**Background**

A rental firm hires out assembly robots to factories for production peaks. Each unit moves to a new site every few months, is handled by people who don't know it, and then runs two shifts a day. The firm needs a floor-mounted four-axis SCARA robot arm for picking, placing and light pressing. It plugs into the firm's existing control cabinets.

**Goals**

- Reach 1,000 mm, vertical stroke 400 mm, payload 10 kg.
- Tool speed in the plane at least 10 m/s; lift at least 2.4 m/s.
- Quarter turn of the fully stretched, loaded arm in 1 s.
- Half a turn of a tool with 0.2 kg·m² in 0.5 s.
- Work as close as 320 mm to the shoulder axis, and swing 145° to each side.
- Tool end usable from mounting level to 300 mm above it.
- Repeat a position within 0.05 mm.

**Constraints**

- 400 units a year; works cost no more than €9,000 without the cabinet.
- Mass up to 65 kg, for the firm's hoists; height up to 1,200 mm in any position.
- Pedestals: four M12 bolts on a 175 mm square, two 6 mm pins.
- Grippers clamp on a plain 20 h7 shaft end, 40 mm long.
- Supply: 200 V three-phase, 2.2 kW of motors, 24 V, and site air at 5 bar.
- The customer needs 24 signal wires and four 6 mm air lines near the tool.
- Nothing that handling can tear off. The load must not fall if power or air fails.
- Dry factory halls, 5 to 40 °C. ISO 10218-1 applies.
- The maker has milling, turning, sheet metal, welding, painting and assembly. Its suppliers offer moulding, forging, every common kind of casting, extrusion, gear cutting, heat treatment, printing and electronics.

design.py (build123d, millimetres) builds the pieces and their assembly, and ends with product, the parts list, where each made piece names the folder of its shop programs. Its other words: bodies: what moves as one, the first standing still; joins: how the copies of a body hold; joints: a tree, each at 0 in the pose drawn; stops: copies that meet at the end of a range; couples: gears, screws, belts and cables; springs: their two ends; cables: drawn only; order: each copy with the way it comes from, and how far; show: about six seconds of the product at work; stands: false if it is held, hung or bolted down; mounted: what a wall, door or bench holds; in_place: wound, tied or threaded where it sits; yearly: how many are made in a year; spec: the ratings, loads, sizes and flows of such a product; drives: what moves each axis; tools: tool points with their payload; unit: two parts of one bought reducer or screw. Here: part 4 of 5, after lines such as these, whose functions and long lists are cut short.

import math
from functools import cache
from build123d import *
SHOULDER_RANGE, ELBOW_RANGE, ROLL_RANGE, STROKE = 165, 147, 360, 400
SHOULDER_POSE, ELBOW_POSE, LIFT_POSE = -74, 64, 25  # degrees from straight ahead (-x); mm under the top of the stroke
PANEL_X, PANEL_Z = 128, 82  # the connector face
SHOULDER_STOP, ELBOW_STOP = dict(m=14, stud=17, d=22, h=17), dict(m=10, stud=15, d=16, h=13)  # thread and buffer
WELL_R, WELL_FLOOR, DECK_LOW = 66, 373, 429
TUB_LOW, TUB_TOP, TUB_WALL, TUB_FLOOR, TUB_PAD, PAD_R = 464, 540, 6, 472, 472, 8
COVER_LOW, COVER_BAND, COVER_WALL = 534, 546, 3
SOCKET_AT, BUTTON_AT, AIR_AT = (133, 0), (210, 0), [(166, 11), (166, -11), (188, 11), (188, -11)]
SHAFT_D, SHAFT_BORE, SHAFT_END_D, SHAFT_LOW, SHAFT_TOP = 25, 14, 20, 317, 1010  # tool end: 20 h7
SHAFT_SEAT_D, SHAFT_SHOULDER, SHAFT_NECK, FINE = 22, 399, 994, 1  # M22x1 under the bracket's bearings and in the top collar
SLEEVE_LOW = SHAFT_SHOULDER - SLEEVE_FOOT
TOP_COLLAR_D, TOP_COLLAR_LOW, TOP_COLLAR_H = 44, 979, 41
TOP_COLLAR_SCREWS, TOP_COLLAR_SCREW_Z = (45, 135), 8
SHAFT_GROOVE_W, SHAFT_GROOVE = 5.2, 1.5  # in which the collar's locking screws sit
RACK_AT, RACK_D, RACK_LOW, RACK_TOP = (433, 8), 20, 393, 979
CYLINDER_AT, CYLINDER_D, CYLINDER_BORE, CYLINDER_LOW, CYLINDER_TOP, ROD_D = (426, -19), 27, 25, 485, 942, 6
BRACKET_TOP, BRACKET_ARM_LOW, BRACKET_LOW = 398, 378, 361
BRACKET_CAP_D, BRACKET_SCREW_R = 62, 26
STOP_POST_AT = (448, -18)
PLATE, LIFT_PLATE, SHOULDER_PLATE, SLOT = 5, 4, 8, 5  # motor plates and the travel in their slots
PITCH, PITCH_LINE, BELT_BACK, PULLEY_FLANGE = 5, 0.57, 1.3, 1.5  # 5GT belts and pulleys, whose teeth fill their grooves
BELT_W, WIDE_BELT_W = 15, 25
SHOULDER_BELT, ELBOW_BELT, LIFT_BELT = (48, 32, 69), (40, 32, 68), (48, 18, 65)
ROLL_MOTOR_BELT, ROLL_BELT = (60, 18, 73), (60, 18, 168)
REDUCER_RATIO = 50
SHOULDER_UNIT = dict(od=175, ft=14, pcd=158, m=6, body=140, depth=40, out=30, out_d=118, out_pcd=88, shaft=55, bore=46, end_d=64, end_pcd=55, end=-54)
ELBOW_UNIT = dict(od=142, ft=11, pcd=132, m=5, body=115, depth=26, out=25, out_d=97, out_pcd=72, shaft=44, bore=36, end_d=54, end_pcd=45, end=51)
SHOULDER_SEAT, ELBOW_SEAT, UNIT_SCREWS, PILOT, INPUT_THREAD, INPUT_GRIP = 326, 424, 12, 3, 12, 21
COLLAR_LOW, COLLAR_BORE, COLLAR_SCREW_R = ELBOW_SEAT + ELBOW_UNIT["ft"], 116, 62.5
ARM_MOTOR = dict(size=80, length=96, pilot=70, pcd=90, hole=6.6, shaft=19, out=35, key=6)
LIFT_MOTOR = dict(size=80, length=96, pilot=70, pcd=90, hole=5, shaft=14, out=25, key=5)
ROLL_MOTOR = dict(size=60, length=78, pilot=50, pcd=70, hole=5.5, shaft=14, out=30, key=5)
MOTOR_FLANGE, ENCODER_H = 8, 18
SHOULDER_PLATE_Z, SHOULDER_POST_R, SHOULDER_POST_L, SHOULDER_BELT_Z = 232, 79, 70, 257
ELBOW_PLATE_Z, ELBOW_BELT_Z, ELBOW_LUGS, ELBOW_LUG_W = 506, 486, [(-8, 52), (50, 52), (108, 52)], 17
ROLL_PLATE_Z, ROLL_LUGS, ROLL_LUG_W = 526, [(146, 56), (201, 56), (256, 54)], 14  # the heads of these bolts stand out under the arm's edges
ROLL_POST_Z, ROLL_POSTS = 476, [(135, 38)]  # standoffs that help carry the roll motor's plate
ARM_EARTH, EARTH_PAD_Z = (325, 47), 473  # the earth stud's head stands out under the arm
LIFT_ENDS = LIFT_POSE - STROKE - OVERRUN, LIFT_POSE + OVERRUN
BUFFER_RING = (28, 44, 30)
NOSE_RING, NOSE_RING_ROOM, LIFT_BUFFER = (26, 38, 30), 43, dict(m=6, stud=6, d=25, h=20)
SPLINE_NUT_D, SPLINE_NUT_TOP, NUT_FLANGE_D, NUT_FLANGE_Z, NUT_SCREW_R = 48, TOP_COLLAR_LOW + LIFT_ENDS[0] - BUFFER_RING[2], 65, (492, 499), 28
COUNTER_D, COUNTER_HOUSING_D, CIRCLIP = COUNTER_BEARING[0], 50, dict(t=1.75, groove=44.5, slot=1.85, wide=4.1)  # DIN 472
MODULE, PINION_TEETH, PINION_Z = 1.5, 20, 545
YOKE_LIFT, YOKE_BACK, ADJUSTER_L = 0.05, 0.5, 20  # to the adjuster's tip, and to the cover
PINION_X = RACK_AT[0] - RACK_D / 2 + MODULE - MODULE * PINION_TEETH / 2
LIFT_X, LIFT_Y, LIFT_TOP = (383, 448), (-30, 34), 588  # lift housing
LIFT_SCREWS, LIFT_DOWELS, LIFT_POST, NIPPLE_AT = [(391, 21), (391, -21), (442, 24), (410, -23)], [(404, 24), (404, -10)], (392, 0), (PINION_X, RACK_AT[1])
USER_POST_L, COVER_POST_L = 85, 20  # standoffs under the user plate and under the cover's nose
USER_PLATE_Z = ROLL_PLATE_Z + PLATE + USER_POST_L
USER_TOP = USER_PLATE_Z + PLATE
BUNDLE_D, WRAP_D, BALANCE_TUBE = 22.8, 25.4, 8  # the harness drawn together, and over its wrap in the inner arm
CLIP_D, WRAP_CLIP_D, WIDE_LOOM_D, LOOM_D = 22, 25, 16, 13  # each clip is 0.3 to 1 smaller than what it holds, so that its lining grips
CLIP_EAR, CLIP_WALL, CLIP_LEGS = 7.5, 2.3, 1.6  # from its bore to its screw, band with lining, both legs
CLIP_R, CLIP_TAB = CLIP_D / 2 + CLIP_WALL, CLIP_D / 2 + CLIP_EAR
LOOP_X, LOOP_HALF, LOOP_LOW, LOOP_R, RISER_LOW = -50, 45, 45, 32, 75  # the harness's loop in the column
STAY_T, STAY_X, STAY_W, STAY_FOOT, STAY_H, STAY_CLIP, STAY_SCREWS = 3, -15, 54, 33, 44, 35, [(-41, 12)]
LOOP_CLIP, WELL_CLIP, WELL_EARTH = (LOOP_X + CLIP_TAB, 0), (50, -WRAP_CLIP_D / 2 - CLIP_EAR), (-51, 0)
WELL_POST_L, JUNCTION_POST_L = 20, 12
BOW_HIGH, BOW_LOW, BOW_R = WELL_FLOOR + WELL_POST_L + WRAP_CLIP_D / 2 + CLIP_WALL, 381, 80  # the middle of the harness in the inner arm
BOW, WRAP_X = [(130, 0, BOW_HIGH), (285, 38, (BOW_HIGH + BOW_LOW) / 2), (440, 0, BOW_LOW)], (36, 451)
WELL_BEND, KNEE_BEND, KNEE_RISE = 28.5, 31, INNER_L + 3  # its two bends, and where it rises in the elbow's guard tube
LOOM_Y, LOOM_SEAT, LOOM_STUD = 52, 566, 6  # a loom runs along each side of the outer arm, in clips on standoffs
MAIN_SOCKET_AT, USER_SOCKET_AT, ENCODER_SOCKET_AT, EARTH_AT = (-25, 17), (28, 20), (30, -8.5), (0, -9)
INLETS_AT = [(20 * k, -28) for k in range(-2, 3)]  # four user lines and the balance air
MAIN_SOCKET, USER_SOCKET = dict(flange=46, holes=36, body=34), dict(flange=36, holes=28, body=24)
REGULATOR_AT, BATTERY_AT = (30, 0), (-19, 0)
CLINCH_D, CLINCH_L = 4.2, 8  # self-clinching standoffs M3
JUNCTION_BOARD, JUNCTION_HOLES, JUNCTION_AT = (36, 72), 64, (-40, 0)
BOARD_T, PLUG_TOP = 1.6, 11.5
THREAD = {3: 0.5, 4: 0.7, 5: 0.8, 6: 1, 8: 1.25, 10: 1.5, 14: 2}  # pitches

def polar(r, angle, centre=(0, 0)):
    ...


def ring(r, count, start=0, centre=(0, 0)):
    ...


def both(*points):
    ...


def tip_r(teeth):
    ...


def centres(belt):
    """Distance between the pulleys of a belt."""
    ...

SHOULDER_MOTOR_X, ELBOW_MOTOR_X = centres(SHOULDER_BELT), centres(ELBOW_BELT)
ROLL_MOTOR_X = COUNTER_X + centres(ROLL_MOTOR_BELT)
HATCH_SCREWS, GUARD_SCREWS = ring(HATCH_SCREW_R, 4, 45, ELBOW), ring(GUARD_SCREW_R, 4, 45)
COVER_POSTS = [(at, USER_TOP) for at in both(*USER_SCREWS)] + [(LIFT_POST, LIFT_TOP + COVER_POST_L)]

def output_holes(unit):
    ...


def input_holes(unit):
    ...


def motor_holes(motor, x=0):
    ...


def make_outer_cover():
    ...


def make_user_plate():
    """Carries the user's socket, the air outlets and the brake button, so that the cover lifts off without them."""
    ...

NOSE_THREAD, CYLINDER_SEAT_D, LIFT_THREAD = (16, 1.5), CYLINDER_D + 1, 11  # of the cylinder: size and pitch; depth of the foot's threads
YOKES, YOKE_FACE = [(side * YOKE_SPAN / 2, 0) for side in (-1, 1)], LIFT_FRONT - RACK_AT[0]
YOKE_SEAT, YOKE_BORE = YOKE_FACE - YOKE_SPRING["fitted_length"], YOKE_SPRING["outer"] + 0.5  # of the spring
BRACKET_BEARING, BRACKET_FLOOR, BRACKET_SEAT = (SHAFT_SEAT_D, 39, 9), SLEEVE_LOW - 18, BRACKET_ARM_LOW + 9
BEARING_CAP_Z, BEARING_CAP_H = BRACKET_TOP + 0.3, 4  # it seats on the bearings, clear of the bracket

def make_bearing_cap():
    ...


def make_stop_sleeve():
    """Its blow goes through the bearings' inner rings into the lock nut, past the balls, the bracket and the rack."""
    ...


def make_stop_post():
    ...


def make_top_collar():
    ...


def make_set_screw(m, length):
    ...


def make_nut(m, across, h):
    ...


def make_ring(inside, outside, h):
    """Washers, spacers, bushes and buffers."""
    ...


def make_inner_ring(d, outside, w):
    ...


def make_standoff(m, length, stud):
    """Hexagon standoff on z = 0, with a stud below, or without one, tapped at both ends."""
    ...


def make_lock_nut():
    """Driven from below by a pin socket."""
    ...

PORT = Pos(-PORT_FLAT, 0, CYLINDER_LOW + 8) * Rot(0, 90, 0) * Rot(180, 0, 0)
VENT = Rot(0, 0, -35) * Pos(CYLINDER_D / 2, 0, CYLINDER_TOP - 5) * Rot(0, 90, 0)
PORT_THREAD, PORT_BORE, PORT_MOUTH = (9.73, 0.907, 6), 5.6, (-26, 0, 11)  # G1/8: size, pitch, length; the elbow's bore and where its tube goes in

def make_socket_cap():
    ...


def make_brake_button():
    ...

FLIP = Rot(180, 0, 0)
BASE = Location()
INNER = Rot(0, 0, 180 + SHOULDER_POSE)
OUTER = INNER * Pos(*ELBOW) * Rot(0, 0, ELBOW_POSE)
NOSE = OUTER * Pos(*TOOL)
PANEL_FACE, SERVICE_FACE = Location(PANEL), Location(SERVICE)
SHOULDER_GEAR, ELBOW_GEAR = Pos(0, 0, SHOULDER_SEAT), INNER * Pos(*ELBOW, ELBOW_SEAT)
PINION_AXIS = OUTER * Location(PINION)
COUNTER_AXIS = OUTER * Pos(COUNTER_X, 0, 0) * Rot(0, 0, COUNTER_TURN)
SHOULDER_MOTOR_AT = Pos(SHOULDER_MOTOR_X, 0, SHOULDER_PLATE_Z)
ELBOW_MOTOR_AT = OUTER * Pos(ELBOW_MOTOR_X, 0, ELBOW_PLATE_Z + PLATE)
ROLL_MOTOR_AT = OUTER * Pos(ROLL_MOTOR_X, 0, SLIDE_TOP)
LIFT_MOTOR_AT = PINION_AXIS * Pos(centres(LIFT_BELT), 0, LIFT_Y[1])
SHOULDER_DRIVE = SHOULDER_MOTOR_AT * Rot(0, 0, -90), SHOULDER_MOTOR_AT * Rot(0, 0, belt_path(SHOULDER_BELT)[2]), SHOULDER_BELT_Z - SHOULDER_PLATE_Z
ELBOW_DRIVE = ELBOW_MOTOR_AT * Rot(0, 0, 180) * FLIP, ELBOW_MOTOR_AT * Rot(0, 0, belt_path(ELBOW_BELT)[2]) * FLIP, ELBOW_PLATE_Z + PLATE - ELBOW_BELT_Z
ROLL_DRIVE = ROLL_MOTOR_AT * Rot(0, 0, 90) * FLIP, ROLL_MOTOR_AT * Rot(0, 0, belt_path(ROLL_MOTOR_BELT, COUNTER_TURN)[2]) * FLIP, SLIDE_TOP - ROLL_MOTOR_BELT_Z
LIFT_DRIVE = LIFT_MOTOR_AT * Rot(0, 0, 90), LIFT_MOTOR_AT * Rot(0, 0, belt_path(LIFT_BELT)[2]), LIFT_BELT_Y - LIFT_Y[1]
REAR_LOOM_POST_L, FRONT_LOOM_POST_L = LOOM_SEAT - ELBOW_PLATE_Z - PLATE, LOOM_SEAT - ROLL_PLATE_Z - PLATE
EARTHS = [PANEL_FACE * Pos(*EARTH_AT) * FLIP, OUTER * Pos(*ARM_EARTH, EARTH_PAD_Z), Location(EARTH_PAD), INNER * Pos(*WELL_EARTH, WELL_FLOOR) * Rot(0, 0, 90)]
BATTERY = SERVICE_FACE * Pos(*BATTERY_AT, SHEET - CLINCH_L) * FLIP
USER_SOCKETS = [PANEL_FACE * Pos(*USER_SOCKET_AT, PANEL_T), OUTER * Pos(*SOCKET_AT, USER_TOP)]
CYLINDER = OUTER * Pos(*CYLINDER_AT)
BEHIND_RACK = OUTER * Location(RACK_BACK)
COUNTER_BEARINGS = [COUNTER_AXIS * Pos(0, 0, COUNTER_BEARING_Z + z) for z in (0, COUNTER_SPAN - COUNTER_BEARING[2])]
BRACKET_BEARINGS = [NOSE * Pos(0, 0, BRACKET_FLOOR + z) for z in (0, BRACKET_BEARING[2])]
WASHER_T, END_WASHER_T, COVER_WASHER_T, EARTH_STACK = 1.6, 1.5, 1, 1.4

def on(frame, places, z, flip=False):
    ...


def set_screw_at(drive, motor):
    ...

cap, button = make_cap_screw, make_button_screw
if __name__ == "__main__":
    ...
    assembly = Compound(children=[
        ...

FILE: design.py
        *[p * make_inner_ring(*BRACKET_BEARING) for p in BRACKET_BEARINGS],  # Bracket bearing inner ring
        NOSE * Pos(0, 0, BEARING_CAP_Z) * make_bearing_cap(),  # Bearing cap-1
        *[p * cap(4, 10) for p in on(NOSE, ring(BRACKET_SCREW_R, 4, 45), BEARING_CAP_Z + BEARING_CAP_H)],  # Bearing cap screw, thread lock
        NOSE * Pos(0, 0, BRACKET_FLOOR - 6) * make_lock_nut(),  # Shaft lock nut-1
        OUTER * Pos(*STOP_POST_AT, BRACKET_TOP) * make_stop_post(),  # Stop post-1
        NOSE * Pos(0, 0, SLEEVE_LOW) * make_stop_sleeve(),  # Stop sleeve-1
        NOSE * Pos(0, 0, TOP_COLLAR_LOW) * make_top_collar(),  # Top collar-1
        *[NOSE * Rot(0, 0, a) * Pos(SHAFT_D / 2 - SHAFT_GROOVE + 8, 0, TOP_COLLAR_LOW + TOP_COLLAR_SCREW_Z) * Rot(0, 90, 0) * make_set_screw(5, 8) for a in TOP_COLLAR_SCREWS],  # Collar set screw, thread lock

        *[p * make_standoff(6, USER_POST_L, 15) for p in on(OUTER, both(ROLL_POSTS[0]), ROLL_PLATE_Z + PLATE)],  # User plate standoff
        OUTER * Pos(0, 0, USER_PLATE_Z) * make_user_plate(),  # User plate-1
        *[p * button(6, 12) for p in on(OUTER, both(ROLL_POSTS[0]), USER_TOP)],  # User plate screw, thread lock
        *[p * make_socket_cap() for p in USER_SOCKETS],  # Socket cap
        OUTER * Pos(*BUTTON_AT, USER_TOP) * make_brake_button(),  # Brake release button-1
        OUTER * Pos(*BUTTON_AT, USER_PLATE_Z) * FLIP * make_nut(12, 14, 2.5),  # Button nut-1
        OUTER * Pos(*LIFT_POST, LIFT_TOP) * make_standoff(5, COVER_POST_L, 8),  # Cover standoff-1
        OUTER * make_outer_cover(),  # Outer cover-1
        *[OUTER * Pos(*at, z + COVER_WALL) * make_ring(5.3, 10, COVER_WASHER_T) for at, z in COVER_POSTS],  # Outer cover washer
        *[OUTER * Pos(*at, z + COVER_WALL + COVER_WASHER_T) * button(5, 10) for at, z in COVER_POSTS],  # Outer cover screw
    ])


# ================================================================ the product
def point(frame, *xyz):
    return [round(v, 3) for v in (frame * Pos(*xyz)).position]


def way(frame, *xyz):
    return [round(v, 5) for v in (frame * Pos(*xyz)).position - frame.position]


def each(name, first, last=None):
    """Copies first to last, or 1 to first."""
    return [f"{name}-{k}" for k in (range(1, first + 1) if last is None else range(first, last + 1))]


def made(name, material, finish):
    return {name: {"folder": name.lower().replace(" ", "_"), "material": material, "finish": finish}}


def bought(what, material, finish, grams, *threads, **more):
    return {"bought": what, "material": material, "finish": finish, "grams": grams, **({"threads": list(threads)} if threads else {}), **more}


def thread(male, d, z0, z1, at=(0, 0), pitch=None, frame=BASE):
    return {"male": male, "d": d, "pitch": pitch or THREAD[d], "from": point(frame, *at, z0), "to": point(frame, *at, z1)}


def standoff(m, length, stud, grams, material="steel"):
    lower = thread(True, m, 0, -stud) if stud else thread(False, m, 0, 2 * m)
    what = f"male-female hexagon standoff M{m} x {length} + {stud}" if stud else f"hexagon standoff M{m} x {length}"
    return bought(f"{what}, {material}", material, "zinc steel" if material == "steel" else material, grams, lower, thread(False, m, length, length - 2 * m))


def stop_bolt(stop, grams):
    return bought(f"stop bolt M{stop['m']}, class 12.9, with urethane buffer {stop['d']} x {stop['h']}", "alloy steel", "#e6e2d6 plastic", grams, thread(True, stop["m"], 0, -stop["stud"]))


def reducer(joint, what, unit, grams):
    end, low = unit["end"], -unit["depth"]
    more = [thread(False, 4, low, low + 7, at) for at in GUARD_SCREWS] + [thread(False, 3, unit["ft"], 0, at) for at in ring(COLLAR_SCREW_R, 4)]
    return {f"{joint} reducer housing": bought(what, "alloy steel", "grey steel", grams[0], *(more if end > 0 else [])),
            f"{joint} reducer output": bought(what, "bearing steel", "bright steel", grams[1], *[thread(False, unit["m"], unit["out"], unit["out"] - 2 * unit["m"], at) for at in output_holes(unit)]),
            f"{joint} wave generator": bought(what, "alloy steel", "bright steel", grams[2], *[thread(False, 4, end, end - math.copysign(INPUT_THREAD, end), at) for at in input_holes(unit)]),
            f"{joint} reducer seal": bought(what, "rubber NBR", "black rubber", 8)}


def servo(name, what, grams, tapped_flange=None):
    threads = [thread(False, tapped_flange["hole"], 0, -MOTOR_FLANGE, at) for at in motor_holes(tapped_flange)] if tapped_flange else []
    return {name: bought(what, "aluminium", "black paint", grams[0], *threads),
            f"{name} encoder": bought(what, "PBT", "#a01818 plastic", 70), f"{name} rotor": bought(what, "steel", "bright steel", grams[1])}


def belt_of(belt, width):
    return bought(f"timing belt 5GT, 5 mm pitch, {width} wide, endless, {belt[2] * PITCH} long, {belt[2]} teeth", "rubber", "black rubber", round(belt[2] * width * 0.017), flexible=True)


def pulley_of(teeth, width, d, material, grams, set_screw=True, flanges="flanged"):
    screw = [thread(False, 4, d / 2, tip_r(teeth) - 2, frame=Rot(0, -90, 0))] * set_screw
    return bought(f"timing pulley 5GT, low backlash, {teeth} teeth, {width} mm belt, {flanges}, bore {d}, keyway", material, "black steel" if material == "steel" else "aluminium", grams, *screw)


def large_pulley(belt, width, how, grams):
    return bought(f"timing pulley 5GT, low backlash, {belt[0]} teeth, {width} mm belt, hard anodised, {how}", "aluminium 7075", "aluminium", grams)


def clip_of(d, grams):
    return bought(f"rubber-lined P-clip DIN 3016, {d} mm, M5", "steel", "black rubber", grams)


def screws(standard, *names, finish="black steel"):
    return {name: {"bought": standard, "finish": finish} for name in names}


BODY_OF = {"base": BASE, "inner arm": INNER, "outer arm": OUTER}


def cable(d, finish, *legs):
    """A cable along corners (x, y, z[, bend radius]), leg by leg in the frame of each body, with every corner rounded."""
    corners = [(body, Vector(point(BODY_OF[body], *c[:3])), c[3] if len(c) > 3 else 3.2 * d) for body, leg in legs for c in leg]
    heading = [(b[1] - a[1]).normalized() for a, b in zip(corners, corners[1:])]
    through = [(corners[0][0], corners[0][1], heading[0])]
    for (body, at, r), before, after in zip(corners[1:], heading, heading[1:]):
        reach = max(r * math.tan(math.radians(before.get_angle(after)) / 2), 3)
        ends = [(body, at - before * reach, before), (body, at + after * reach, after)]
        through += [end for end in ends if (end[1] - through[-1][1]).length > 1]
    through = [p for p in through if (p[1] - corners[-1][1]).length > 1] + [(corners[-1][0], corners[-1][1], heading[-1])]
    return {"d": d, "finish": finish, "through": [[body, [round(v, 2) for v in at], [round(v, 3) for v in to]] for body, at, to in through]}


def beside_line(beside, start, *corners):
    """The corners of a strand that keeps its place in a bundle, whose middle runs from start by corners (x, y, z, bend radius) to the last point."""
    middle, beside = [Vector(c[:3]) for c in (start, *corners)], Vector(beside)
    places = [tuple(middle[0] + beside)]
    for last, at, following, corner in zip(middle, middle[1:], middle[2:], corners):
        before, after = (at - last).normalized(), (following - at).normalized()
        inward = beside.dot((after - before * after.dot(before)).normalized())
        shift = inward * math.tan(math.radians(before.get_angle(after)) / 2)
        places.append((*(at + beside - before * shift), corner[3] - inward))
        beside -= (before + after) * shift
    return [*places, tuple(middle[-1] + beside)]


def trunk(d, finish, place, start, end):
    """A strand of the harness, at a distance and an angle from its middle: through the loop in the column, up the shoulder's bore, in a slack bow along the inner arm, over the shoe and up the elbow's bore."""
    u, v = polar(*place)
    bow = beside_line((u, v, 0), (0, 0, WELL_FLOOR - 8), (0, 0, BOW_HIGH, WELL_BEND), *[(*at, BOW_R) for at in BOW], (KNEE_RISE, 0, BOW_LOW, KNEE_BEND), (KNEE_RISE, 0, ELBOW_SEAT))
    x = STAY_X + CLIP_R + u
    return cable(d, finish, up_the_column(u, v, start), ("inner arm", bow), ("outer arm", [(x, v, ELBOW_PLATE_Z + PLATE), (x, v, end[0], 3 * d), *end[1:]]))


def up_the_column(u, v, start):
    """The bundle rises to its clip under the motor plate, hangs from there in a free loop, and goes up the axis."""
    top = SHOULDER_PLATE_Z - CLIP_R
    loop = [(0, 0, LOOP_LOW), (LOOP_X, LOOP_HALF, LOOP_LOW), (LOOP_X, LOOP_HALF, top), (LOOP_X, -LOOP_HALF, top), (LOOP_X, -LOOP_HALF, RISER_LOW)]
    return "base", [*start, *beside_line((-u, -v, 0), (0, 0, top), *[(*at, LOOP_R) for at in loop], (10, -LOOP_HALF, RISER_LOW))[::-1]]


def in_loom(side, d, place, *along_arm):
    """Corners in line with a loom's clips of size d, at a distance from their middle and an angle from outboard toward the roof."""
    out, up = polar(*place)
    return [(x, side * (LOOM_Y + out), LOOM_SEAT + d / 2 + CLIP_WALL + up) for x in along_arm]


def from_panel(at, dy=0, dz=0, depth=16):
    return [(x, at[0] + dy, PANEL_Z + at[1] + dz) for x in (PANEL_X - depth, PANEL_X - 42)]


def from_housing(start, y):
    """Down between the shoulder motor and the back wall."""
    return [start, (116, y, start[2]), (116, y, 124), (82, y, 124)]


def from_regulator(x, d, straight, lane, z):
    """Out of a port and down a lane beside the shoulder motor to the height z."""
    port, corner = [point(SERVICE_FACE, REGULATOR_AT[0] + x, -23 - out, -16) for out in (0, straight)]
    return [tuple(port), (*corner, 3 * d), (lane, port[1], corner[2] - 1.5 * d + 3, 3 * d), (lane, port[1], z, 3 * d)]


def from_earth(k, *rest):
    return [tuple(point(EARTHS[k], -out, 0, 2.2)) for out in (13, 26)] + list(rest)


def from_battery(k):
    plug = point(BATTERY, *BATTERY_PLUGS[k], PLUG_TOP)
    return from_housing(tuple(plug), plug[1])


def from_junction(k, z, *rest):
    x, y = JUNCTION_AT[0] + JUNCTION_PLUGS[k][0], JUNCTION_PLUGS[k][1]
    return [(x, y, ELBOW_PLATE_Z + PLATE + JUNCTION_POST_L + PLUG_TOP), (x, y, z), *rest]


def to_bulkhead(at):
    return [(*at, USER_TOP - 35, 18), (*at, USER_TOP - 16)]


BATTERY_PLUGS = [(-17, 12), (7, 18), (17, 13), (24.5, 2)]  # controller, shoulder encoder, arm, pressure switch
JUNCTION_PLUGS = [(-7.5, -25), (-7, -15), (-2, -5), (-7, 5), (-7, 15), (-7.5, 25)]  # brake, lift encoder, trunk, elbow encoder, roll encoder, button
LIFT_MOTOR_X, BALANCE_PORT = PINION_X - centres(LIFT_BELT), point(Pos(*CYLINDER_AT) * PORT, *PORT_MOUTH)
EARTH_STRAND = polar(9.9, -57)
POWER, SIGNAL, AIR, EARTH = "black rubber", "grey plastic", "#3a78c8 plastic", "#6fae2c plastic"
UPWARD, DOWNWARD, SIDEWAYS = [0, 0, 1], [0, 0, -1], way(OUTER, 0, 1, 0)
FAR_SIDE = way(OUTER, 0, -1, 0)


def put(copies, source=None, travel=None):
    step = {"put": [copies] if isinstance(copies, str) else copies}
    return {**step, "from": source, "travel": travel} if source else step


def along(place, sign=1):
    return way(place, 0, 0, sign)


def looped(belt):
    return {"put": [belt], "in_place": "wound"}  # an endless belt is hung slack on the large pulley and looped over the small one, then tensioned in the slots


def hinge(name, carrier, frame, **more):
    return {"name": name, "type": "hinge", "on": carrier, "moves": name, "at": point(frame, 0, 0, 0), "axis": along(frame), **more}


def motor_of(name, k=1):
    return [f"{name}-{k}", f"{name} encoder-{k}", f"{name} rotor-{k}"]


def rings(name, k=1):
    return [f"{name} outer ring-{k}", f"{name} inner ring-{k}"]


def unit_of(joint):
    return [f"{joint} reducer housing-1", f"{joint} reducer seal-1", f"{joint} reducer output-1", f"{joint} wave generator-1"]


WHITE, YOKE_BODIES = "#f4f3ef paint", ("lower yoke", "upper yoke")
SPLINE = "rotary ball spline 25, hollow shaft 693 long, preloaded tandem nut in back-to-back support bearings, static moment 500 N m"
BANJO = "push-in banjo elbow G1/8, 8 mm tube, captive hollow bolt with hexagon socket"
BALANCER = "low-friction air cylinder, bore 25, stroke 427, rod 6, 162 N at 3.5 bar"
product = {
    "name": "Four-axis SCARA robot arm, 1000 mm reach, 10 kg",
    "yearly": 400,
    "pieces": {
        **made("Base", "aluminium A356", WHITE), **made("Inner arm", "aluminium A356", WHITE), **made("Outer arm", "aluminium A356", WHITE), **made("Lift bracket", "aluminium A356", WHITE),
        **made("Top flange", "aluminium 6061-T6", WHITE), **made("Shoulder cap", "aluminium 6061-T6", WHITE), **made("Elbow collar", "aluminium 6061-T6", WHITE),
        **made("Outer cover", "ABS", "#f4f3ef plastic"), **made("Shoulder guard tube", "acetal (POM)", "black plastic"), **made("Elbow guard tube", "acetal (POM)", "black plastic"),
        **made("Bottom plate", "steel DC01", "zinc steel"), **made("Connector plate", "steel DC01", "zinc steel"), **made("Service cover", "steel DC01", WHITE), **made("Hatch cover", "steel DC01", WHITE), **made("Harness stay", "steel DC01", "zinc steel"),
        **made("Shoulder motor plate", "aluminium 6061-T6", "aluminium"), **made("Elbow motor plate", "mild steel S235", "zinc steel"), **made("Roll motor plate", "mild steel S235", "zinc steel"), **made("Lift motor plate", "mild steel S235", "zinc steel"),
        **made("Nose plate", "mild steel S235", "zinc steel"), **made("Yoke cover", "mild steel S235", "zinc steel"), **made("Rack yoke", "phosphor bronze", "bronze"), **made("Yoke spring", "spring steel", "bright steel"),
        **made("Countershaft housing", "aluminium 6061-T6", "aluminium"), **made("Lift housing", "aluminium 6061-T6", "aluminium"), **made("Countershaft", "alloy steel 42CrMo4", "bright steel"), **made("Pinion shaft", "case-hardening steel 16MnCr5", "bright steel"),
        **made("Rack", "steel C45", "chrome"), **made("Bearing cap", "stainless steel 303", "bright steel"), **made("Top collar", "stainless steel 303", "bright steel"), **made("Stop post", "steel C45", WHITE),
        **made("Battery board", "FR4", "green"), **made("Junction board", "FR4", "green"), **made("User plate", "mild steel S235", WHITE),
        **made("Shoulder nut plate", "mild steel S235", "zinc steel"), **made("Roll motor slide", "mild steel S235", "zinc steel"), **made("Stop sleeve", "stainless steel 303", "chrome"), **made("Harness shoe", "acetal (POM)", "black plastic"),

        **reducer("Shoulder", "strain wave reducer with crossed roller bearing, size 40, 50 to 1, 137 N m, hollow shaft 46", SHOULDER_UNIT, (5230, 1540, 720)),
        # an ordered variant of the stock size 32: a smaller flange, its input on the output side, and threads for guard tube and collar
        **reducer("Elbow", "strain wave reducer with crossed roller bearing, size 32, 50 to 1, 76 N m, hollow shaft 36, input on the output side", ELBOW_UNIT, (2750, 900, 600)),
        **servo("Arm motor", "AC servomotor 750 W, 200 V, 2.39 N m, peak 7.2 N m, 6000 rpm, with absolute encoder", (1650, 600)),
        **servo("Lift motor", "AC servomotor 400 W, 200 V, 1.27 N m, peak 3.8 N m, 6000 rpm, flange tapped M5, with absolute encoder and 24 V spring brake 1.6 N m", (1400, 500), LIFT_MOTOR),
        **servo("Roll motor", "AC servomotor 300 W, 200 V, 0.95 N m, peak 2.9 N m, 6000 rpm, with absolute encoder", (750, 280)),
        "Tool shaft": bought(SPLINE, "bearing steel", "chrome", 1710, thread(True, SHAFT_SEAT_D, BRACKET_FLOOR - 8, BRACKET_FLOOR + 1, pitch=FINE), thread(True, SHAFT_SEAT_D, SHAFT_TOP, SHAFT_NECK, pitch=FINE)),
        "Ball spline nut": bought(SPLINE, "bearing steel", "bright steel", 1030, *[thread(False, 4, *NUT_FLANGE_Z[::-1], at) for at in ring(NUT_SCREW_R, 6)]),
        "Ball spline flange": bought(SPLINE, "bearing steel", "bright steel", 580),
        "Balance cylinder": bought(BALANCER, "stainless steel 304", "chrome", 400, thread(True, NOSE_THREAD[0], CYLINDER_LOW, CYLINDER_LOW - 12, pitch=NOSE_THREAD[1]), thread(False, PORT_THREAD[0], 0, -PORT_THREAD[2] - 0.6, pitch=PORT_THREAD[1], frame=PORT), thread(False, 5, 0, -6, frame=VENT)),
        "Piston rod": bought(BALANCER, "stainless steel 304", "chrome", 150, thread(True, ROD_D, BRACKET_ARM_LOW, BRACKET_TOP - 2)),
        "Air elbow": bought(BANJO, "brass", "nickel", 28), "Air elbow bolt": bought(BANJO, "brass", "nickel", 17, thread(True, PORT_THREAD[0], 0, -PORT_THREAD[2], pitch=PORT_THREAD[1])),
        "Breather": bought("sintered air silencer M5", "PP", "black plastic", 1, thread(True, 5, 0, -4)),
        "Air bulkhead": bought("push-in bulkhead union M14x1, 6 mm tube", "brass", "nickel", 14, thread(True, 14, 0, -12, pitch=1)),
        "Bulkhead nut": bought("hex lock nut M14x1, 17 across flats", "brass", "nickel", 3, thread(False, 14, 0, 3, pitch=1)),
        "Balance air regulator": bought("precision panel air regulator 0.5 to 3.5 bar, high relief flow, with pressure switch", "aluminium", "black plastic", 120, thread(True, 20, 0, 9, pitch=1)),
        "Regulator nut": bought("hex lock nut M20x1, 24 across flats", "brass", "nickel", 6, thread(False, 20, 0, 4, pitch=1)),
        "Motor socket": bought("round panel socket, square flange, bayonet coupling, 19 crimp contacts put in from the rear, 500 V 23 A, keyed", "aluminium", "dark grey paint", 80),
        "Encoder socket": bought("round panel socket for a screened M12 plug, 12 contacts, 30 V 1.5 A, keyed, M14x1 body", "brass", "nickel", 20, thread(True, 14, 0, -12, pitch=1), thread(False, 12, 12, 5, pitch=1)),
        "User signal socket": bought("round panel socket, square flange, 24 crimp contacts put in from the rear, 30 V 2 A, keyed", "aluminium", "black paint", 30, thread(True, USER_SOCKET["body"] + 3, 14, 4, pitch=1)),
        "Socket cap": bought("screw cap for a round panel socket", "PA6", "black plastic", 6, thread(False, USER_SOCKET["body"] + 3, 4, 14, pitch=1)),
        "Brake release button": bought("panel push button M12, momentary, 24 V 2 A", "stainless steel 304", "bright steel", 8, thread(True, 12, 0, -12, pitch=1)),
        "Button nut": bought("thin panel nut M12x1, 14 across flats", "brass", "nickel", 1.2, thread(False, 12, 0, 2.5, pitch=1)),
        "Earth terminal": bought("crimp ring terminal M5, 1.5 to 2.5 mm2", "copper", "tin", 1), "Toothed washer": bought("toothed lock washer DIN6798 A 5.3", "steel", "zinc steel", 0.3),
        "Harness clip": clip_of(CLIP_D, 10.5), "Wrap clip": clip_of(WRAP_CLIP_D, 11.5), "Wide loom clip": clip_of(WIDE_LOOM_D, 8.5), "Loom clip": clip_of(LOOM_D, 7.5),
        "Harness wrap": bought("spiral wrap for bundles of 20 to 30 mm, 1.3 thick, 425 long", "LDPE", "black plastic", 38, flexible=True),
        "Shoulder stop buffer": stop_bolt(SHOULDER_STOP, 42), "Elbow stop buffer": stop_bolt(ELBOW_STOP, 18),
        "Buffer ring": bought("urethane buffer ring {} x {} x {}, 90 Shore A".format(*BUFFER_RING), "TPU", "#e6e2d6 plastic", 32),
        "Nose buffer ring": bought("urethane buffer ring {} x {} x {}, 95 Shore A, with a steel striking face".format(*NOSE_RING), "TPU", "#e6e2d6 plastic", 28),
        "Lift buffer": bought("urethane buffer {d} x {h}, 70 Shore A, between steel plates, stud M{m} x {stud}".format(**LIFT_BUFFER), "TPU", "#e6e2d6 plastic", 22, thread(True, LIFT_BUFFER["m"], 0, -LIFT_BUFFER["stud"])),
        "Grease nipple": bought("grease nipple M6, DIN 71412 A, straight", "steel", "zinc steel", 3.1, thread(True, 6, 0, -5.5)),
        "Shoulder pulley": large_pulley(SHOULDER_BELT, BELT_W, "flanged, bore 36, six holes", 200), "Elbow pulley": large_pulley(ELBOW_BELT, BELT_W, "flanged, bore 36, six holes", 110),
        "Lift pulley": large_pulley(LIFT_BELT, BELT_W, "bore 17, keyway", 130), "Counter pulley": large_pulley(ROLL_MOTOR_BELT, BELT_W, "flanged, recessed, bore 15, keyway", 160),
        "Roll pulley": large_pulley(ROLL_BELT, WIDE_BELT_W, "flanged, recessed, bore 48, six holes", 170),
        "Shoulder belt": belt_of(SHOULDER_BELT, BELT_W), "Elbow belt": belt_of(ELBOW_BELT, BELT_W), "Lift belt": belt_of(LIFT_BELT, BELT_W), "Roll motor belt": belt_of(ROLL_MOTOR_BELT, BELT_W), "Roll belt": belt_of(ROLL_BELT, WIDE_BELT_W),
        "Arm motor pulley": pulley_of(SHOULDER_BELT[1], BELT_W, ARM_MOTOR["shaft"], "aluminium 6061", 83, flanges="one flange"), "Motor pulley": pulley_of(LIFT_BELT[1], BELT_W, LIFT_MOTOR["shaft"], "steel", 60), "Countershaft small pulley": pulley_of(ROLL_BELT[1], WIDE_BELT_W, COUNTER_D, "steel", 80, False),
        **{f"{name} {side} ring": {"bought": f"BEARING {size}"} for name, size in (("Pinion bearing", 6203), ("Pilot bearing", 6800)) for side in ("outer", "inner")},
        **{f"Bracket bearing {side} ring": bought("angular contact ball bearing 719/22, 22 x 39 x 9, sealed, matched back to back with light preload", "bearing steel", "bright steel", grams) for side, grams in (("outer", 28), ("inner", 12))},
        **{f"Countershaft bearing {side} ring": bought("ball bearing 6302, 15 x 42 x 13, sealed", "bearing steel", "bright steel", grams) for side, grams in (("outer", 58), ("inner", 24))},
        "Inner spacer": bought("spacer sleeve 15.2 x 20 x 26", "steel", "bright steel", 27), "Outer spacer": bought("spacer sleeve 37 x 41.8 x 26", "steel", "bright steel", 61),
        "Countershaft circlip": bought("bore circlip DIN 472 42 x 1.75, groove 44.5 x 1.85", "spring steel", "blackened spring steel", 5.4, flexible=True),
        "Countershaft key": bought("parallel key DIN6885 A 5 x 5 x 36", "steel C45", "bright steel", 7), "Pinion key": bought("parallel key DIN6885 A 5 x 5 x 14", "steel C45", "bright steel", 3),
        "Shaft end washer": bought("large or penny washer M6, 20 x 1.5, zinc steel", "steel", "zinc steel", 3.3),
        "Shaft lock nut": bought("round lock nut M22x1, 33 across, self-locking, four pin holes in its face", "steel", "black steel", 19, thread(False, SHAFT_SEAT_D, 0, 6, pitch=FINE)),
        "Shoulder plate standoff": standoff(8, SHOULDER_POST_L, 14, 28, "aluminium"), "Roll plate standoff": standoff(6, ROLL_PLATE_Z - ROLL_POST_Z, 0, 27), "User plate standoff": standoff(6, USER_POST_L, 15, 58),
        "Rear loom standoff": standoff(5, REAR_LOOM_POST_L, LOOM_STUD, 8, "aluminium"), "Front loom standoff": standoff(5, FRONT_LOOM_POST_L, LOOM_STUD, 5, "aluminium"),
        "Cover standoff": standoff(5, COVER_POST_L, 8, 9, "brass"), "Clip standoff": standoff(5, WELL_POST_L, 8, 9, "brass"), "Junction board standoff": standoff(3, JUNCTION_POST_L, 6, 2.7, "brass"), "Battery board standoff": {"bought": f"STANDOFF M3x{CLINCH_L}"},
        **screws("ISO4762 M8x20", "Rack screw, thread lock", "Shoulder plate screw"), **screws("ISO4762 M6x25", "Shoulder reducer screw", "Shoulder output screw", "Shoulder motor screw"), **screws("ISO4762 M6x20", "Top flange screw", "Underside screw", finish="zinc steel"),
        **screws("ISO4762 M6x80", "Roll plate bolt", finish="zinc steel"), **screws("ISO4762 M6x16", "Lift housing screw", finish="zinc steel"), **screws("ISO4017 M5x12", "Lift motor screw, thread lock"),
        **screws("ISO4762 M6x16", "Plate screw", "Arm motor screw, thread lock"), **screws("ISO4762 M6x12", "Shaft end screw, thread lock"), **screws("ISO4762 M5x25", "Elbow output screw"), **screws("ISO4762 M5x20", "Elbow reducer screw"),
        **screws("ISO4762 M5x16", "Floor stud, thread lock", finish="zinc steel"), **screws("ISO4762 M5x12", "Countershaft housing screw", "Motor screw", "Slide screw"), **screws("ISO4762 M5x8", "Stay screw, thread lock"),
        **screws("ISO4762 M4x30", "Shoulder pulley screw, thread lock", "Elbow pulley screw, thread lock"), **screws("ISO4762 M4x12", "Spline flange screw", "Roll pulley screw, thread lock"),
        **screws("ISO4762 M4x10", "Bearing cap screw, thread lock", finish="chrome"),  # tightened to 1 N m: the cap seats on the bearings

        **screws("ISO4762 M3x25", "Elbow collar screw"), **screws("ISO10642 M5x12", "Lift plate screw"), **screws("ISO7380 M6x12", "User plate screw, thread lock"), **screws(f"ISO4026 M5x{ADJUSTER_L}", "Yoke adjuster"),
        **screws("ISO7380 M5x12", "Plate stud, thread lock", "Nose plate screw, thread lock", "Yoke cover screw", finish="zinc steel"), **screws("ISO7380 M5x10", "Outer cover screw", "Clip screw, thread lock", "Earth screw", finish="zinc steel"),
        **screws("ISO7380 M4x8", "Cover plate screw", "Guard tube screw", "Shoulder cap screw", finish="zinc steel"),
        **screws("ISO7380 M3x8", "Socket screw", finish="zinc steel"), **screws("ISO7380 M3x6", "Board screw", finish="zinc steel"), **screws("ISO4026 M4x4", "Pulley set screw, thread lock"), **screws("ISO4026 M5x8", "Collar set screw, thread lock"),
        "Plate washer": {"bought": "ISO7089 M6"}, "Outer cover washer": {"bought": "ISO7089 M5"}, "Clip nut": {"bought": "ISO4032 M5"}, "Earth nut": {"bought": "ISO4032 M5"},
        "Shoulder motor washer": bought("small washer ISO 7092 M6, 6.4 x 11 x 1.6", "steel", "zinc steel", 0.8), "Slide washer": {"bought": "ISO7089 M5"},
        "Adjuster lock nut": {"bought": "ISO4035 M5"}, "Piston rod nut": {"bought": "ISO7040 M6"}, "Roll plate nut": {"bought": "ISO7040 M6"}, "Lift housing dowel": {"bought": "ISO2338 5x12"},
    },
    "bodies": {
        "base": ["Base-1"],
        "shoulder input": ["Shoulder wave generator-1", "Shoulder pulley-1", *each("Shoulder pulley screw, thread lock", 6)],
        "shoulder rotor": ["Arm motor rotor-1", "Arm motor pulley-1", "Pulley set screw, thread lock-1"],
        "inner arm": ["Inner arm-1", "Shoulder reducer output-1", *each("Shoulder output screw", 12), "Shoulder guard tube-1", "Elbow guard tube-1", *each("Guard tube screw", 8), "Earth terminal-4", "Toothed washer-4", "Earth screw-2",
                      "Clip standoff-1", "Wrap clip-1", "Harness wrap-1", "Harness shoe-1", "Clip screw, thread lock-2",
                      "Shoulder cap-1", *each("Shoulder cap screw", 3), "Elbow reducer housing-1", "Elbow reducer seal-1", *each("Elbow reducer screw", 12), "Elbow collar-1", *each("Elbow collar screw", 4),
                      "Hatch cover-1", *each("Cover plate screw", 13, 18), *each("Elbow stop buffer", 2)],
        "outer arm": ["Outer arm-1", "Elbow reducer output-1", *each("Elbow output screw", 12), "Elbow motor plate-1", *each("Plate washer", 12), *each("Plate screw", 6), "Arm motor-2", "Arm motor encoder-2", *each("Arm motor screw, thread lock", 4), "Elbow belt-1",
                      "Harness stay-1", *each("Stay screw, thread lock", 2), "Harness clip-2", *each("Clip screw, thread lock", 3, 8), "Clip nut-1", *each("Junction board standoff", 2), "Junction board-1", *each("Board screw", 5, 6),
                      *each("Rear loom standoff", 2), *each("Front loom standoff", 3), *each("Loom clip", 3), *each("Wide loom clip", 2),
                      "Ball spline flange-1", *each("Spline flange screw", 6), "Lift buffer-1", "Roll belt-1", *each("Roll plate standoff", 2), *each("Underside screw", 2), *each("Roll plate bolt", 6), *each("Roll plate nut", 6),
                      "Roll motor plate-1", "Roll motor-1", "Roll motor encoder-1", *each("Motor screw", 4), "Roll motor slide-1", *each("Slide washer", 4), *each("Slide screw", 4),
                      "Countershaft housing-1", "Countershaft circlip-1", *each("Countershaft housing screw", 4), *each("Countershaft bearing outer ring", 2), "Outer spacer-1", "Roll motor belt-1",
                      "Lift housing-1", *each("Lift housing dowel", 2), *each("Lift housing screw", 4), *each("Yoke spring", 2), "Yoke cover-1", *each("Yoke cover screw", 4), *each("Yoke adjuster", 2), *each("Adjuster lock nut", 2), "Grease nipple-1",
                      "Pinion bearing outer ring-1", "Pilot bearing outer ring-1", "Lift motor plate-1", *each("Lift plate screw", 4), "Lift motor-1", "Lift motor encoder-1", *each("Lift motor screw, thread lock", 4), "Lift belt-1",
                      "Balance cylinder-1", "Air elbow-1", "Air elbow bolt-1", "Breather-1", "Earth terminal-2", "Toothed washer-2", "Earth nut-2", "Floor stud, thread lock-1", "Nose plate-1", *each("Nose plate screw, thread lock", 5),
                      "Cover standoff-1", "Outer cover-1", *each("Outer cover washer", 3), *each("Outer cover screw", 3),
                      *each("User plate standoff", 2), "User plate-1", *each("User plate screw, thread lock", 2), "User signal socket-2", *each("Socket screw", 9, 12), "Socket cap-2", *each("Air bulkhead", 6, 9), *each("Bulkhead nut", 6, 9), "Brake release button-1", "Button nut-1"],
        "elbow input": ["Elbow wave generator-1", "Elbow pulley-1", *each("Elbow pulley screw, thread lock", 6)],
        "elbow rotor": ["Arm motor rotor-2", "Arm motor pulley-2", "Pulley set screw, thread lock-2"],
        "carriage": ["Lift bracket-1", "Rack-1", "Rack screw, thread lock-1", "Piston rod-1", "Piston rod nut-1", *each("Bracket bearing outer ring", 2), "Bearing cap-1", *each("Bearing cap screw, thread lock", 4), "Stop post-1"],
        "lower yoke": ["Rack yoke-1"], "upper yoke": ["Rack yoke-2"],
        "pinion": ["Pinion shaft-1", "Pinion bearing inner ring-1", "Pilot bearing inner ring-1", "Pinion key-1", "Lift pulley-1", "Shaft end washer-2", "Shaft end screw, thread lock-2"],
        "lift rotor": ["Lift motor rotor-1", "Motor pulley-1", "Pulley set screw, thread lock-3"],
        "tool shaft": ["Tool shaft-1", *each("Bracket bearing inner ring", 2), "Shaft lock nut-1", "Stop sleeve-1", "Top collar-1", *each("Collar set screw, thread lock", 2)],
        "spline nut": ["Ball spline nut-1", "Roll pulley-1", *each("Roll pulley screw, thread lock", 6), "Buffer ring-1", "Nose buffer ring-1"],
        "countershaft": ["Countershaft-1", *each("Countershaft bearing inner ring", 2), "Inner spacer-1", "Countershaft key-1", "Countershaft small pulley-1", "Counter pulley-1", "Shaft end washer-1", "Shaft end screw, thread lock-1"],
        "roll rotor": ["Roll motor rotor-1", "Motor pulley-2", "Pulley set screw, thread lock-4"],
    },
    # the stop post sits on its shoulder in retaining compound
    "joins": [["Stop post-1", "Lift bracket-1", "glue"], ["Buffer ring-1", "Ball spline nut-1", "glue"], ["Nose buffer ring-1", "Ball spline nut-1", "glue"], ["Harness wrap-1", "Wrap clip-1", "clamp"],
              ["Pilot bearing inner ring-1", "Pinion shaft-1", "press"], ["Countershaft circlip-1", "Countershaft housing-1", "snap"],
              *[[copy, "Lift housing-1", "press"] for copy in each("Lift housing dowel", 2)],  # the dowels are m6 in H7, shut in by the arm, and drawn at their nominal size
              *[[copy, "Service cover-1", "press"] for copy in each("Battery board standoff", 4)]],
    "joints": [
        hinge("shoulder", "base", SHOULDER_GEAR, moves="inner arm", range=[-SHOULDER_RANGE - SHOULDER_POSE, SHOULDER_RANGE - SHOULDER_POSE]),
        hinge("elbow", "inner arm", ELBOW_GEAR, moves="outer arm", range=[-ELBOW_RANGE - ELBOW_POSE, ELBOW_RANGE - ELBOW_POSE]),
        hinge("lift", "outer arm", OUTER * Pos(*RACK_AT, PINION_Z), type="slide", moves="carriage", range=list(LIFT_ENDS)),  # from stop to stop; the controller uses the middle 400
        hinge("roll", "carriage", BRACKET_BEARINGS[1], moves="tool shaft", range=[-ROLL_RANGE, ROLL_RANGE]),
        hinge("shoulder input", "base", SHOULDER_GEAR), hinge("shoulder rotor", "base", SHOULDER_MOTOR_AT),
        hinge("elbow input", "outer arm", ELBOW_GEAR), hinge("elbow rotor", "outer arm", ELBOW_MOTOR_AT),
        hinge("pinion", "outer arm", PINION_AXIS * Pos(0, 0, LIFT_Y[1] - 6)), hinge("lift rotor", "outer arm", LIFT_MOTOR_AT),
        hinge("spline nut", "outer arm", NOSE * Pos(0, 0, TUB_PAD)), hinge("countershaft", "outer arm", COUNTER_BEARINGS[0]), hinge("roll rotor", "outer arm", ROLL_MOTOR_AT),
        *[hinge(name, "outer arm", BEHIND_RACK * Pos(*at, YOKE_SEAT), type="slide", range=[0, YOKE_LIFT]) for name, at in zip(YOKE_BODIES, YOKES)],
    ],
    # Shoulder and elbow meet their stop bolts about 3 degrees past their ranges. These hold three times the drives' peak torque; it is the controller that stops an arm at full speed. The roll has no stop.
    "stops": [{"joint": "lift", "at": LIFT_ENDS[1], "between": ["Stop post-1", "Lift buffer-1"]}, {"joint": "lift", "at": LIFT_ENDS[1], "between": ["Stop sleeve-1", "Nose buffer ring-1"]},
              {"joint": "lift", "at": LIFT_ENDS[0], "between": ["Top collar-1", "Buffer ring-1"]},
              *[{"joint": name, "at": at, "between": [yoke, other]} for name, yoke, adjuster in zip(YOKE_BODIES, each("Rack yoke", 2), each("Yoke adjuster", 2)) for at, other in ((0, "Rack-1"), (YOKE_LIFT, adjuster))]],
    "springs": [{"copy": copy, "from": [name, point(BEHIND_RACK, *at, YOKE_SEAT)], "to": ["outer arm", point(BEHIND_RACK, *at, YOKE_FACE)]} for copy, name, at in zip(each("Yoke spring", 2), YOKE_BODIES, YOKES)],
    "couples": [
        {"follows": "shoulder input", "drive": "shoulder", "ratio": -REDUCER_RATIO, "between": ["Shoulder wave generator-1", "Shoulder reducer output-1"], "unit": True},
        {"follows": "shoulder rotor", "drive": "shoulder input", "between": ["Arm motor pulley-1", "Shoulder pulley-1"], "belt": "Shoulder belt-1"},
        {"follows": "elbow input", "drive": "elbow", "ratio": -REDUCER_RATIO - 1, "between": ["Elbow wave generator-1", "Elbow reducer housing-1"], "unit": True},
        {"follows": "elbow rotor", "drive": "elbow input", "between": ["Arm motor pulley-2", "Elbow pulley-1"], "belt": "Elbow belt-1"},
        {"follows": "pinion", "drive": "lift", "ratio": -360 / (math.pi * MODULE * PINION_TEETH), "between": ["Pinion shaft-1", "Rack-1"]},
        {"follows": "lift rotor", "drive": "pinion", "between": ["Motor pulley-1", "Lift pulley-1"], "belt": "Lift belt-1"},
        {"follows": "spline nut", "drive": "roll", "ratio": 1, "between": ["Ball spline nut-1", "Tool shaft-1"]},
        {"follows": "countershaft", "drive": "spline nut", "between": ["Countershaft small pulley-1", "Roll pulley-1"], "belt": "Roll belt-1"},
        {"follows": "roll rotor", "drive": "countershaft", "between": ["Motor pulley-2", "Counter pulley-1"], "belt": "Roll motor belt-1"},
    ],
    "drives": [
        {"joint": "shoulder", "by": ["Arm motor-1", "Arm motor rotor-1"], "rated": 125, "peak": 375, "speed": 380},  # 75 to 1
        {"joint": "elbow", "by": ["Arm motor-2", "Arm motor rotor-2"], "rated": 76, "peak": 216, "speed": 545},  # 64 to 1, held to the reducer's ratings
        {"joint": "lift", "by": ["Lift motor-1", "Lift motor rotor-1"], "rated": 200, "peak": 600, "speed": 2760, "brake": True},  # 35 mm a turn of the motor; the brake holds 284 N, twice the load if the air fails
        {"joint": "roll", "by": ["Roll motor-1", "Roll motor rotor-1"], "rated": 9.5, "peak": 20, "speed": 2220},  # 11 to 1
    ],
    "tools": [{"on": "Tool shaft-1", "at": point(NOSE, 0, 0, SHAFT_LOW), "payload_kg": 10}],
    # Rails, all from the controller's cabinet: the motors and the earth through the motor socket (23 A a contact), the rest through the screened encoder socket.
    #   200 V three-phase from one amplifier each: shoulder and elbow 4.4 A, peak 17 A; lift 2.5 A, peak 9 A; roll 2 A, peak 7 A; four black cables with earth
    #   Each amplifier guards its motor against overload and short circuit.
    #   Earth: connector plate, base and both arms have a stud and a wire each; the metal covers are screwed on seats that are masked from paint.
    #   24 V, 0.15 A and the RS-485 pair: to the battery board, behind a fuse and a diode, and up the trunk to the junction board. Each board makes its own 5 V:
    #   the first 0.15 A for the shoulder encoder, the second 0.45 A for the other three, which get 4.88 V at the least. Every plug on the boards is latched.
    #   3.6 V backup from the battery board's cell, behind a resistor and a diode, in the same cables; the regulator's pressure switch reports through the battery board
    #   24 V, 0.4 A for the lift's spring brake, through both boards and back in a core of its own; the release button feeds it from the controller's release line
    #   A diode and a 33 V suppressor in series lie across the brake's coil, so that its current dies and it closes at once; the cabinet switches it by bare relay contacts.
    #   The cabinet's two-channel stop circuit ramps the axes down, then opens the amplifiers' contactor and the brake's output and shorts the motors' windings. The arm has no stop button and no fan.
    #   User: 24 wires, socket to socket, and four 6 mm air lines, bulkhead to bulkhead. Balance air: inlet, regulator, 8 mm tube, underside of the piston.
    # The harness is of torsion cable for 360 degrees a metre. It is free for 640 mm across the shoulder and 600 mm across the elbow, and so twists by 260 at most.
    # In the inner arm it wears a wrap and lies in the shoe. In the outer arm it parts into two looms, whose clips stand 115 mm apart at most.
    "cables": [
        cable(6, POWER, ("base", [*from_panel(MAIN_SOCKET_AT, -7, 7), (62, -46.5, 106), (36, -46.5, 106), (36, -46.5, 163), (SHOULDER_MOTOR_X - 10, -46.5, 163)])),
        cable(5, SIGNAL, ("base", [*from_battery(0)[:2], (116, -36, 133), (84, -20, 133), (84, 28, 73.5), from_panel(ENCODER_SOCKET_AT, depth=13)[0]])),
        cable(5, SIGNAL, ("base", [*from_battery(1)[:2], (116, -12, 118), (SHOULDER_MOTOR_X, -45, 118), (SHOULDER_MOTOR_X, -45, 140)])),
        cable(2.5, SIGNAL, ("base", [(*point(BATTERY, *at), 7.5) for at in ((*BATTERY_PLUGS[3], PLUG_TOP), (*BATTERY_PLUGS[3], 20), (REGULATOR_AT[0] - BATTERY_AT[0] - 16.8, BATTERY_PLUGS[3][1], 20))])),
        cable(3, EARTH, ("base", from_earth(0, (98, -26, 73), (98, -25, 94), from_panel(MAIN_SOCKET_AT, 0, -5)[0]))),
        cable(3, EARTH, ("base", from_earth(2, (98, -51, 30), (98, -51, 70), (98, -36, 97), from_panel(MAIN_SOCKET_AT, -11, -2)[0]))),
        cable(3, EARTH, up_the_column(*EARTH_STRAND, from_panel(MAIN_SOCKET_AT, 8, 2)),
              ("inner arm", [(*EARTH_STRAND, WELL_FLOOR - 8), (*EARTH_STRAND, 387), (EARTH_STRAND[0], -34, 387), *[(WELL_EARTH[0], y, z) for y, z in ((-34, 384), (-24, WELL_FLOOR + 2.2), (-13, WELL_FLOOR + 2.2))]])),
        cable(6, AIR, ("base", [*from_regulator(-8, 6, 18, 115.5, 128), (70, 40, 128), (70, 40, 54), from_panel(INLETS_AT[4], depth=13)[0]])),
        trunk(6, POWER, (2.6, -8), from_panel(MAIN_SOCKET_AT, 0, 2), [580, (ELBOW_MOTOR_X - 53, 0, 580)]),
        trunk(6, POWER, (8.4, 55), from_panel(MAIN_SOCKET_AT, 9, -6), [571, *in_loom(1, LOOM_D, (3.8, 257), 6, 190), (222, 36.5, 587), (ROLL_MOTOR_X - 10, 36.5, 587)]),
        trunk(6, POWER, (8.4, 218), from_panel(MAIN_SOCKET_AT, 0, 9),
              [570, *in_loom(-1, WIDE_LOOM_D, (5.2, 262), -9, 165), *in_loom(-1, LOOM_D, (4, 180), 195, 262), (282, -47, 589), (308, -35, 591.5), (LIFT_MOTOR_X - 10, -35, 591.5)]),
        trunk(5, SIGNAL, (8.9, 181), from_battery(2), [575, *from_junction(2, 575)[::-1]]),
        trunk(6.5, SIGNAL, (8.1, 99), from_panel(USER_SOCKET_AT), [USER_PLATE_Z - 4.5, (100, 0, USER_PLATE_Z - 4.5), (SOCKET_AT[0] - USER_SOCKET["body"] / 2, 0, USER_PLATE_Z - 4.5)]),
        trunk(6, AIR, (8.4, 13), from_panel(INLETS_AT[2], depth=13), [577, *in_loom(1, LOOM_D, (3.8, 143), 8, 177), *to_bulkhead(AIR_AT[0])]),
        trunk(6, AIR, (8.4, -30), from_panel(INLETS_AT[3], depth=13), [573, *in_loom(-1, WIDE_LOOM_D, (5.2, 191), 7, 176), *to_bulkhead(AIR_AT[1])]),
        trunk(6, AIR, (8.4, 144), from_panel(INLETS_AT[0], depth=13), [578, *in_loom(1, LOOM_D, (3.8, 38), -7, 190), *to_bulkhead(AIR_AT[2])]),
        trunk(6, AIR, (3.4, 180), from_panel(INLETS_AT[1], depth=13), [586, *in_loom(-1, WIDE_LOOM_D, (5.2, 120), 0, 188), *to_bulkhead(AIR_AT[3])]),
        trunk(BALANCE_TUBE, AIR, (7.4, -90), from_regulator(8, BALANCE_TUBE, 22, 108, 112),
              [577, *in_loom(-1, WIDE_LOOM_D, (4.2, 0), -1, 170), *in_loom(-1, LOOM_D, (3, 0), 200, 226), (272, -50, 602), (325, BALANCE_PORT[1], 601), (*BALANCE_PORT[:2], 601), tuple(BALANCE_PORT)]),
        cable(4, SIGNAL, ("outer arm", from_junction(3, 598, (-5, 18, 600), (14, 0, 598), (ELBOW_MOTOR_X - 50, 0, 598)))),
        cable(4, SIGNAL, ("outer arm", from_junction(4, 565, *in_loom(1, LOOM_D, (4.8, 328), -5, 200), (232, 35, 605), (ROLL_MOTOR_X - 7, 35, 605)))),
        cable(4, SIGNAL, ("outer arm", from_junction(1, 582, *in_loom(-1, WIDE_LOOM_D, (6.2, 68), -12, 172), *in_loom(-1, LOOM_D, (4.4, 106), 200, 222), (245, -46, 583), (262, -53, 583), (300, -53, 590), (LIFT_MOTOR_X - 7, -53, 590)))),
        cable(3, POWER, ("outer arm", from_junction(0, 562, *in_loom(-1, WIDE_LOOM_D, (6.7, 304), -5, 165), (180, -53, 567), *in_loom(-1, LOOM_D, (5.3, 238), 198, 280), (305, -43, 595), (LIFT_MOTOR_X - 10, -41, 595)))),
        cable(3, SIGNAL, ("outer arm", from_junction(5, 558, (5, 36, 562), *in_loom(1, LOOM_D, (5.3, 200), 20, 160), (190, 28, 572), (*BUTTON_AT, 580), (*BUTTON_AT, USER_TOP - 18)))),
        cable(3, EARTH, ("outer arm", [(ROLL_MOTOR_X, 43, 587), (ROLL_MOTOR_X, 54, 587), (297, 54, 565), (297, 54, 500), (288, ARM_EARTH[1], EARTH_PAD_Z + 2.2), (ARM_EARTH[0] - 13, ARM_EARTH[1], EARTH_PAD_Z + 2.2)])),
    ],
    "order": [
        put("Base-1"),
        {"group": "shoulder gear", "steps": [
            put("Top flange-1"), put(unit_of("Shoulder"), UPWARD, 90), put(each("Shoulder reducer screw", 12), UPWARD, 30), put("Shoulder stop buffer-1", UPWARD, 25),
            put("Shoulder pulley-1", DOWNWARD, 20), put(each("Shoulder pulley screw, thread lock", 6), DOWNWARD, 45), put(each("Shoulder plate standoff", 6), DOWNWARD, 70)]},
        put("@shoulder gear", UPWARD, 110), put(each("Top flange screw", 7), UPWARD, 40),
        # The arm motors' pulleys have no flange at their free end: each enters its belt, which hangs slack on the large pulley, along the teeth.
        looped("Shoulder belt-1"), put("Shoulder motor plate-1", DOWNWARD, 280), put(each("Shoulder plate screw", 6), DOWNWARD, 260), put("Shoulder nut plate-1", along(PANEL_FACE), 140),
        {"group": "shoulder motor", "steps": [put(motor_of("Arm motor")), put("Arm motor pulley-1", UPWARD, 40), put("Pulley set screw, thread lock-1", along(set_screw_at(SHOULDER_DRIVE, ARM_MOTOR)), 25)]},
        put("@shoulder motor", DOWNWARD, 280), put(each("Shoulder motor washer", 4), DOWNWARD, 230), put(each("Shoulder motor screw", 4), DOWNWARD, 255),

        put("Inner arm-1", UPWARD, 30), put(each("Shoulder output screw", 12), UPWARD, 110), put("Shoulder guard tube-1", UPWARD, 225), put(each("Guard tube screw", 4), UPWARD, 90),
        put("Clip standoff-1", UPWARD, 90), put(each("Elbow stop buffer", 2), UPWARD, 20),
        put("Earth terminal-4", UPWARD, 80), put("Toothed washer-4", UPWARD, 80), put("Earth screw-2", UPWARD, 90),
        put(unit_of("Elbow"), UPWARD, 60), put(each("Elbow reducer screw", 12), UPWARD, 70), put("Elbow collar-1", UPWARD, 50), put(each("Elbow collar screw", 4), UPWARD, 50),
        put("Elbow guard tube-1", DOWNWARD, 160), put(each("Guard tube screw", 5, 8), DOWNWARD, 50),

        put("Outer arm-1", UPWARD, 100), put(each("Elbow output screw", 12), UPWARD, 110), put("Elbow pulley-1", UPWARD, 80), put(each("Elbow pulley screw, thread lock", 6), UPWARD, 80),
        {"group": "elbow motor", "steps": [
            put("Elbow motor plate-1"), put(motor_of("Arm motor", 2), UPWARD, 50), put(each("Arm motor screw, thread lock", 4), UPWARD, 110), put("Arm motor pulley-2", DOWNWARD, 30),
            put("Pulley set screw, thread lock-2", along(set_screw_at(ELBOW_DRIVE, ARM_MOTOR)), 25), put("Harness stay-1", UPWARD, 20), put(each("Stay screw, thread lock", 2), UPWARD, 60),
            put(each("Junction board standoff", 2), UPWARD, 20), put("Junction board-1", UPWARD, 50), put(each("Board screw", 5, 6), UPWARD, 50), put(each("Rear loom standoff", 2), UPWARD, 20)]},
        looped("Elbow belt-1"), put("@elbow motor", UPWARD, 80), put(each("Plate washer", 6), UPWARD, 110), put(each("Plate screw", 6), UPWARD, 120),

        put(["Ball spline flange-1", "Ball spline nut-1", "Tool shaft-1"], UPWARD, 240), put(each("Spline flange screw", 6), UPWARD, 110),
        put("Roll pulley-1", UPWARD, 550), put(each("Roll pulley screw, thread lock", 6), UPWARD, 100), put("Buffer ring-1", UPWARD, 450), put("Nose buffer ring-1", DOWNWARD, 160), put("Lift buffer-1", DOWNWARD, 30),
        put(each("Roll plate standoff", 2), UPWARD, 80), put(each("Underside screw", 2), DOWNWARD, 30),
        put("Floor stud, thread lock-1", DOWNWARD, 30), put("Earth terminal-2", UPWARD, 80), put("Toothed washer-2", UPWARD, 80), put("Earth nut-2", UPWARD, 80),
        {"group": "counter bearings", "steps": [put("Countershaft housing-1"), put(rings("Countershaft bearing"), UPWARD, 65), put(["Inner spacer-1", "Outer spacer-1"], UPWARD, 50), put(rings("Countershaft bearing", 2), UPWARD, 25), put("Countershaft circlip-1", UPWARD, 10)]},
        {"group": "countershaft", "steps": [put("Countershaft-1"), put("Countershaft key-1", way(COUNTER_AXIS, 1, 0, 0), 10), put("Countershaft small pulley-1", UPWARD, 100), put("Counter pulley-1", UPWARD, 70)]},
        {"group": "roll motor", "steps": [
            put("Roll motor slide-1"), put(motor_of("Roll motor"), UPWARD, 40), put(each("Motor screw", 4), UPWARD, 90), put("Motor pulley-2", DOWNWARD, 30), put("Pulley set screw, thread lock-4", along(set_screw_at(ROLL_DRIVE, ROLL_MOTOR)), 12)]},
        {"group": "roll drive", "steps": [
            put("Roll motor plate-1"), put("@counter bearings", UPWARD, 25), put(each("Countershaft housing screw", 4), UPWARD, 50), put("@countershaft", DOWNWARD, 60), put("Shaft end washer-1", UPWARD, 10), put("Shaft end screw, thread lock-1", UPWARD, 20),
            put("@roll motor", UPWARD, 40), looped("Roll motor belt-1"), put(each("Slide washer", 4), UPWARD, 80), put(each("Slide screw", 4), UPWARD, 90), put(each("Front loom standoff", 3), UPWARD, 20)]},
        put("@roll drive", UPWARD, 150), looped("Roll belt-1"), put(each("Roll plate bolt", 6), DOWNWARD, 90), put(each("Plate washer", 7, 12), UPWARD, 90), put(each("Roll plate nut", 6), UPWARD, 90), put(each("User plate standoff", 2), UPWARD, 100),

        {"group": "pinion", "steps": [put("Pinion shaft-1"), put(rings("Pilot bearing"), FAR_SIDE, 10), put(rings("Pinion bearing"), SIDEWAYS, 35), put("Pinion key-1", way(PINION_AXIS, 1, 0, 0), 20)]},
        {"group": "lift drive", "steps": [
            put("Lift housing-1"), put(each("Lift housing dowel", 2), DOWNWARD, 12), put("Rack-1", UPWARD, 200), put("@pinion", SIDEWAYS, 50),
            put(each("Rack yoke", 2), along(BEHIND_RACK), 35), put(each("Yoke spring", 2), along(BEHIND_RACK), 20), put("Yoke cover-1", along(BEHIND_RACK), 15), put(each("Yoke cover screw", 4), along(BEHIND_RACK), 20),
            put(each("Yoke adjuster", 2), along(BEHIND_RACK), 25), put(each("Adjuster lock nut", 2), along(BEHIND_RACK), 10),
            put(["Balance cylinder-1", "Piston rod-1"], UPWARD, 220), put(["Air elbow-1", "Air elbow bolt-1"], along(CYLINDER * PORT), 45),
            put("Lift motor plate-1", SIDEWAYS, 25), put(each("Lift plate screw", 4), SIDEWAYS, 30), put("Lift pulley-1", SIDEWAYS, 25), put("Shaft end washer-2", SIDEWAYS, 15), put("Shaft end screw, thread lock-2", SIDEWAYS, 25),
            put(motor_of("Lift motor"), FAR_SIDE, 95), put(each("Lift motor screw, thread lock", 4), SIDEWAYS, 35), put("Motor pulley-1", SIDEWAYS, 25), put("Pulley set screw, thread lock-3", along(set_screw_at(LIFT_DRIVE, LIFT_MOTOR)), 12), looped("Lift belt-1"),
            put(["Cover standoff-1", "Grease nipple-1"], UPWARD, 20)]},
        put("@lift drive", UPWARD, 170), put(each("Lift housing screw", 4), DOWNWARD, 30), put("Nose plate-1", UPWARD, 480), put(each("Nose plate screw, thread lock", 5), UPWARD, 60),
        {"group": "bracket", "steps": [put("Lift bracket-1"), put(rings("Bracket bearing"), UPWARD, 25), put(rings("Bracket bearing", 2), UPWARD, 20), put("Bearing cap-1", UPWARD, 10), put(each("Bearing cap screw, thread lock", 4), UPWARD, 15), put("Stop post-1", UPWARD, 15), put("Stop sleeve-1", UPWARD, 15)]},
        put("@bracket", DOWNWARD, 110), put("Shaft lock nut-1", DOWNWARD, 70), put("Rack screw, thread lock-1", DOWNWARD, 35), put("Piston rod nut-1", DOWNWARD, 20),

        # Here the harness is drawn in from the base with its contacts crimped on; they are then pushed into their sockets. Only its wrap has a step
        put("Wrap clip-1", UPWARD, 70), {"put": ["Harness wrap-1"], "in_place": "wound"},
        put([*each("Loom clip", 3), *each("Wide loom clip", 2)], UPWARD, 60), put(each("Clip screw, thread lock", 4, 8), UPWARD, 60),
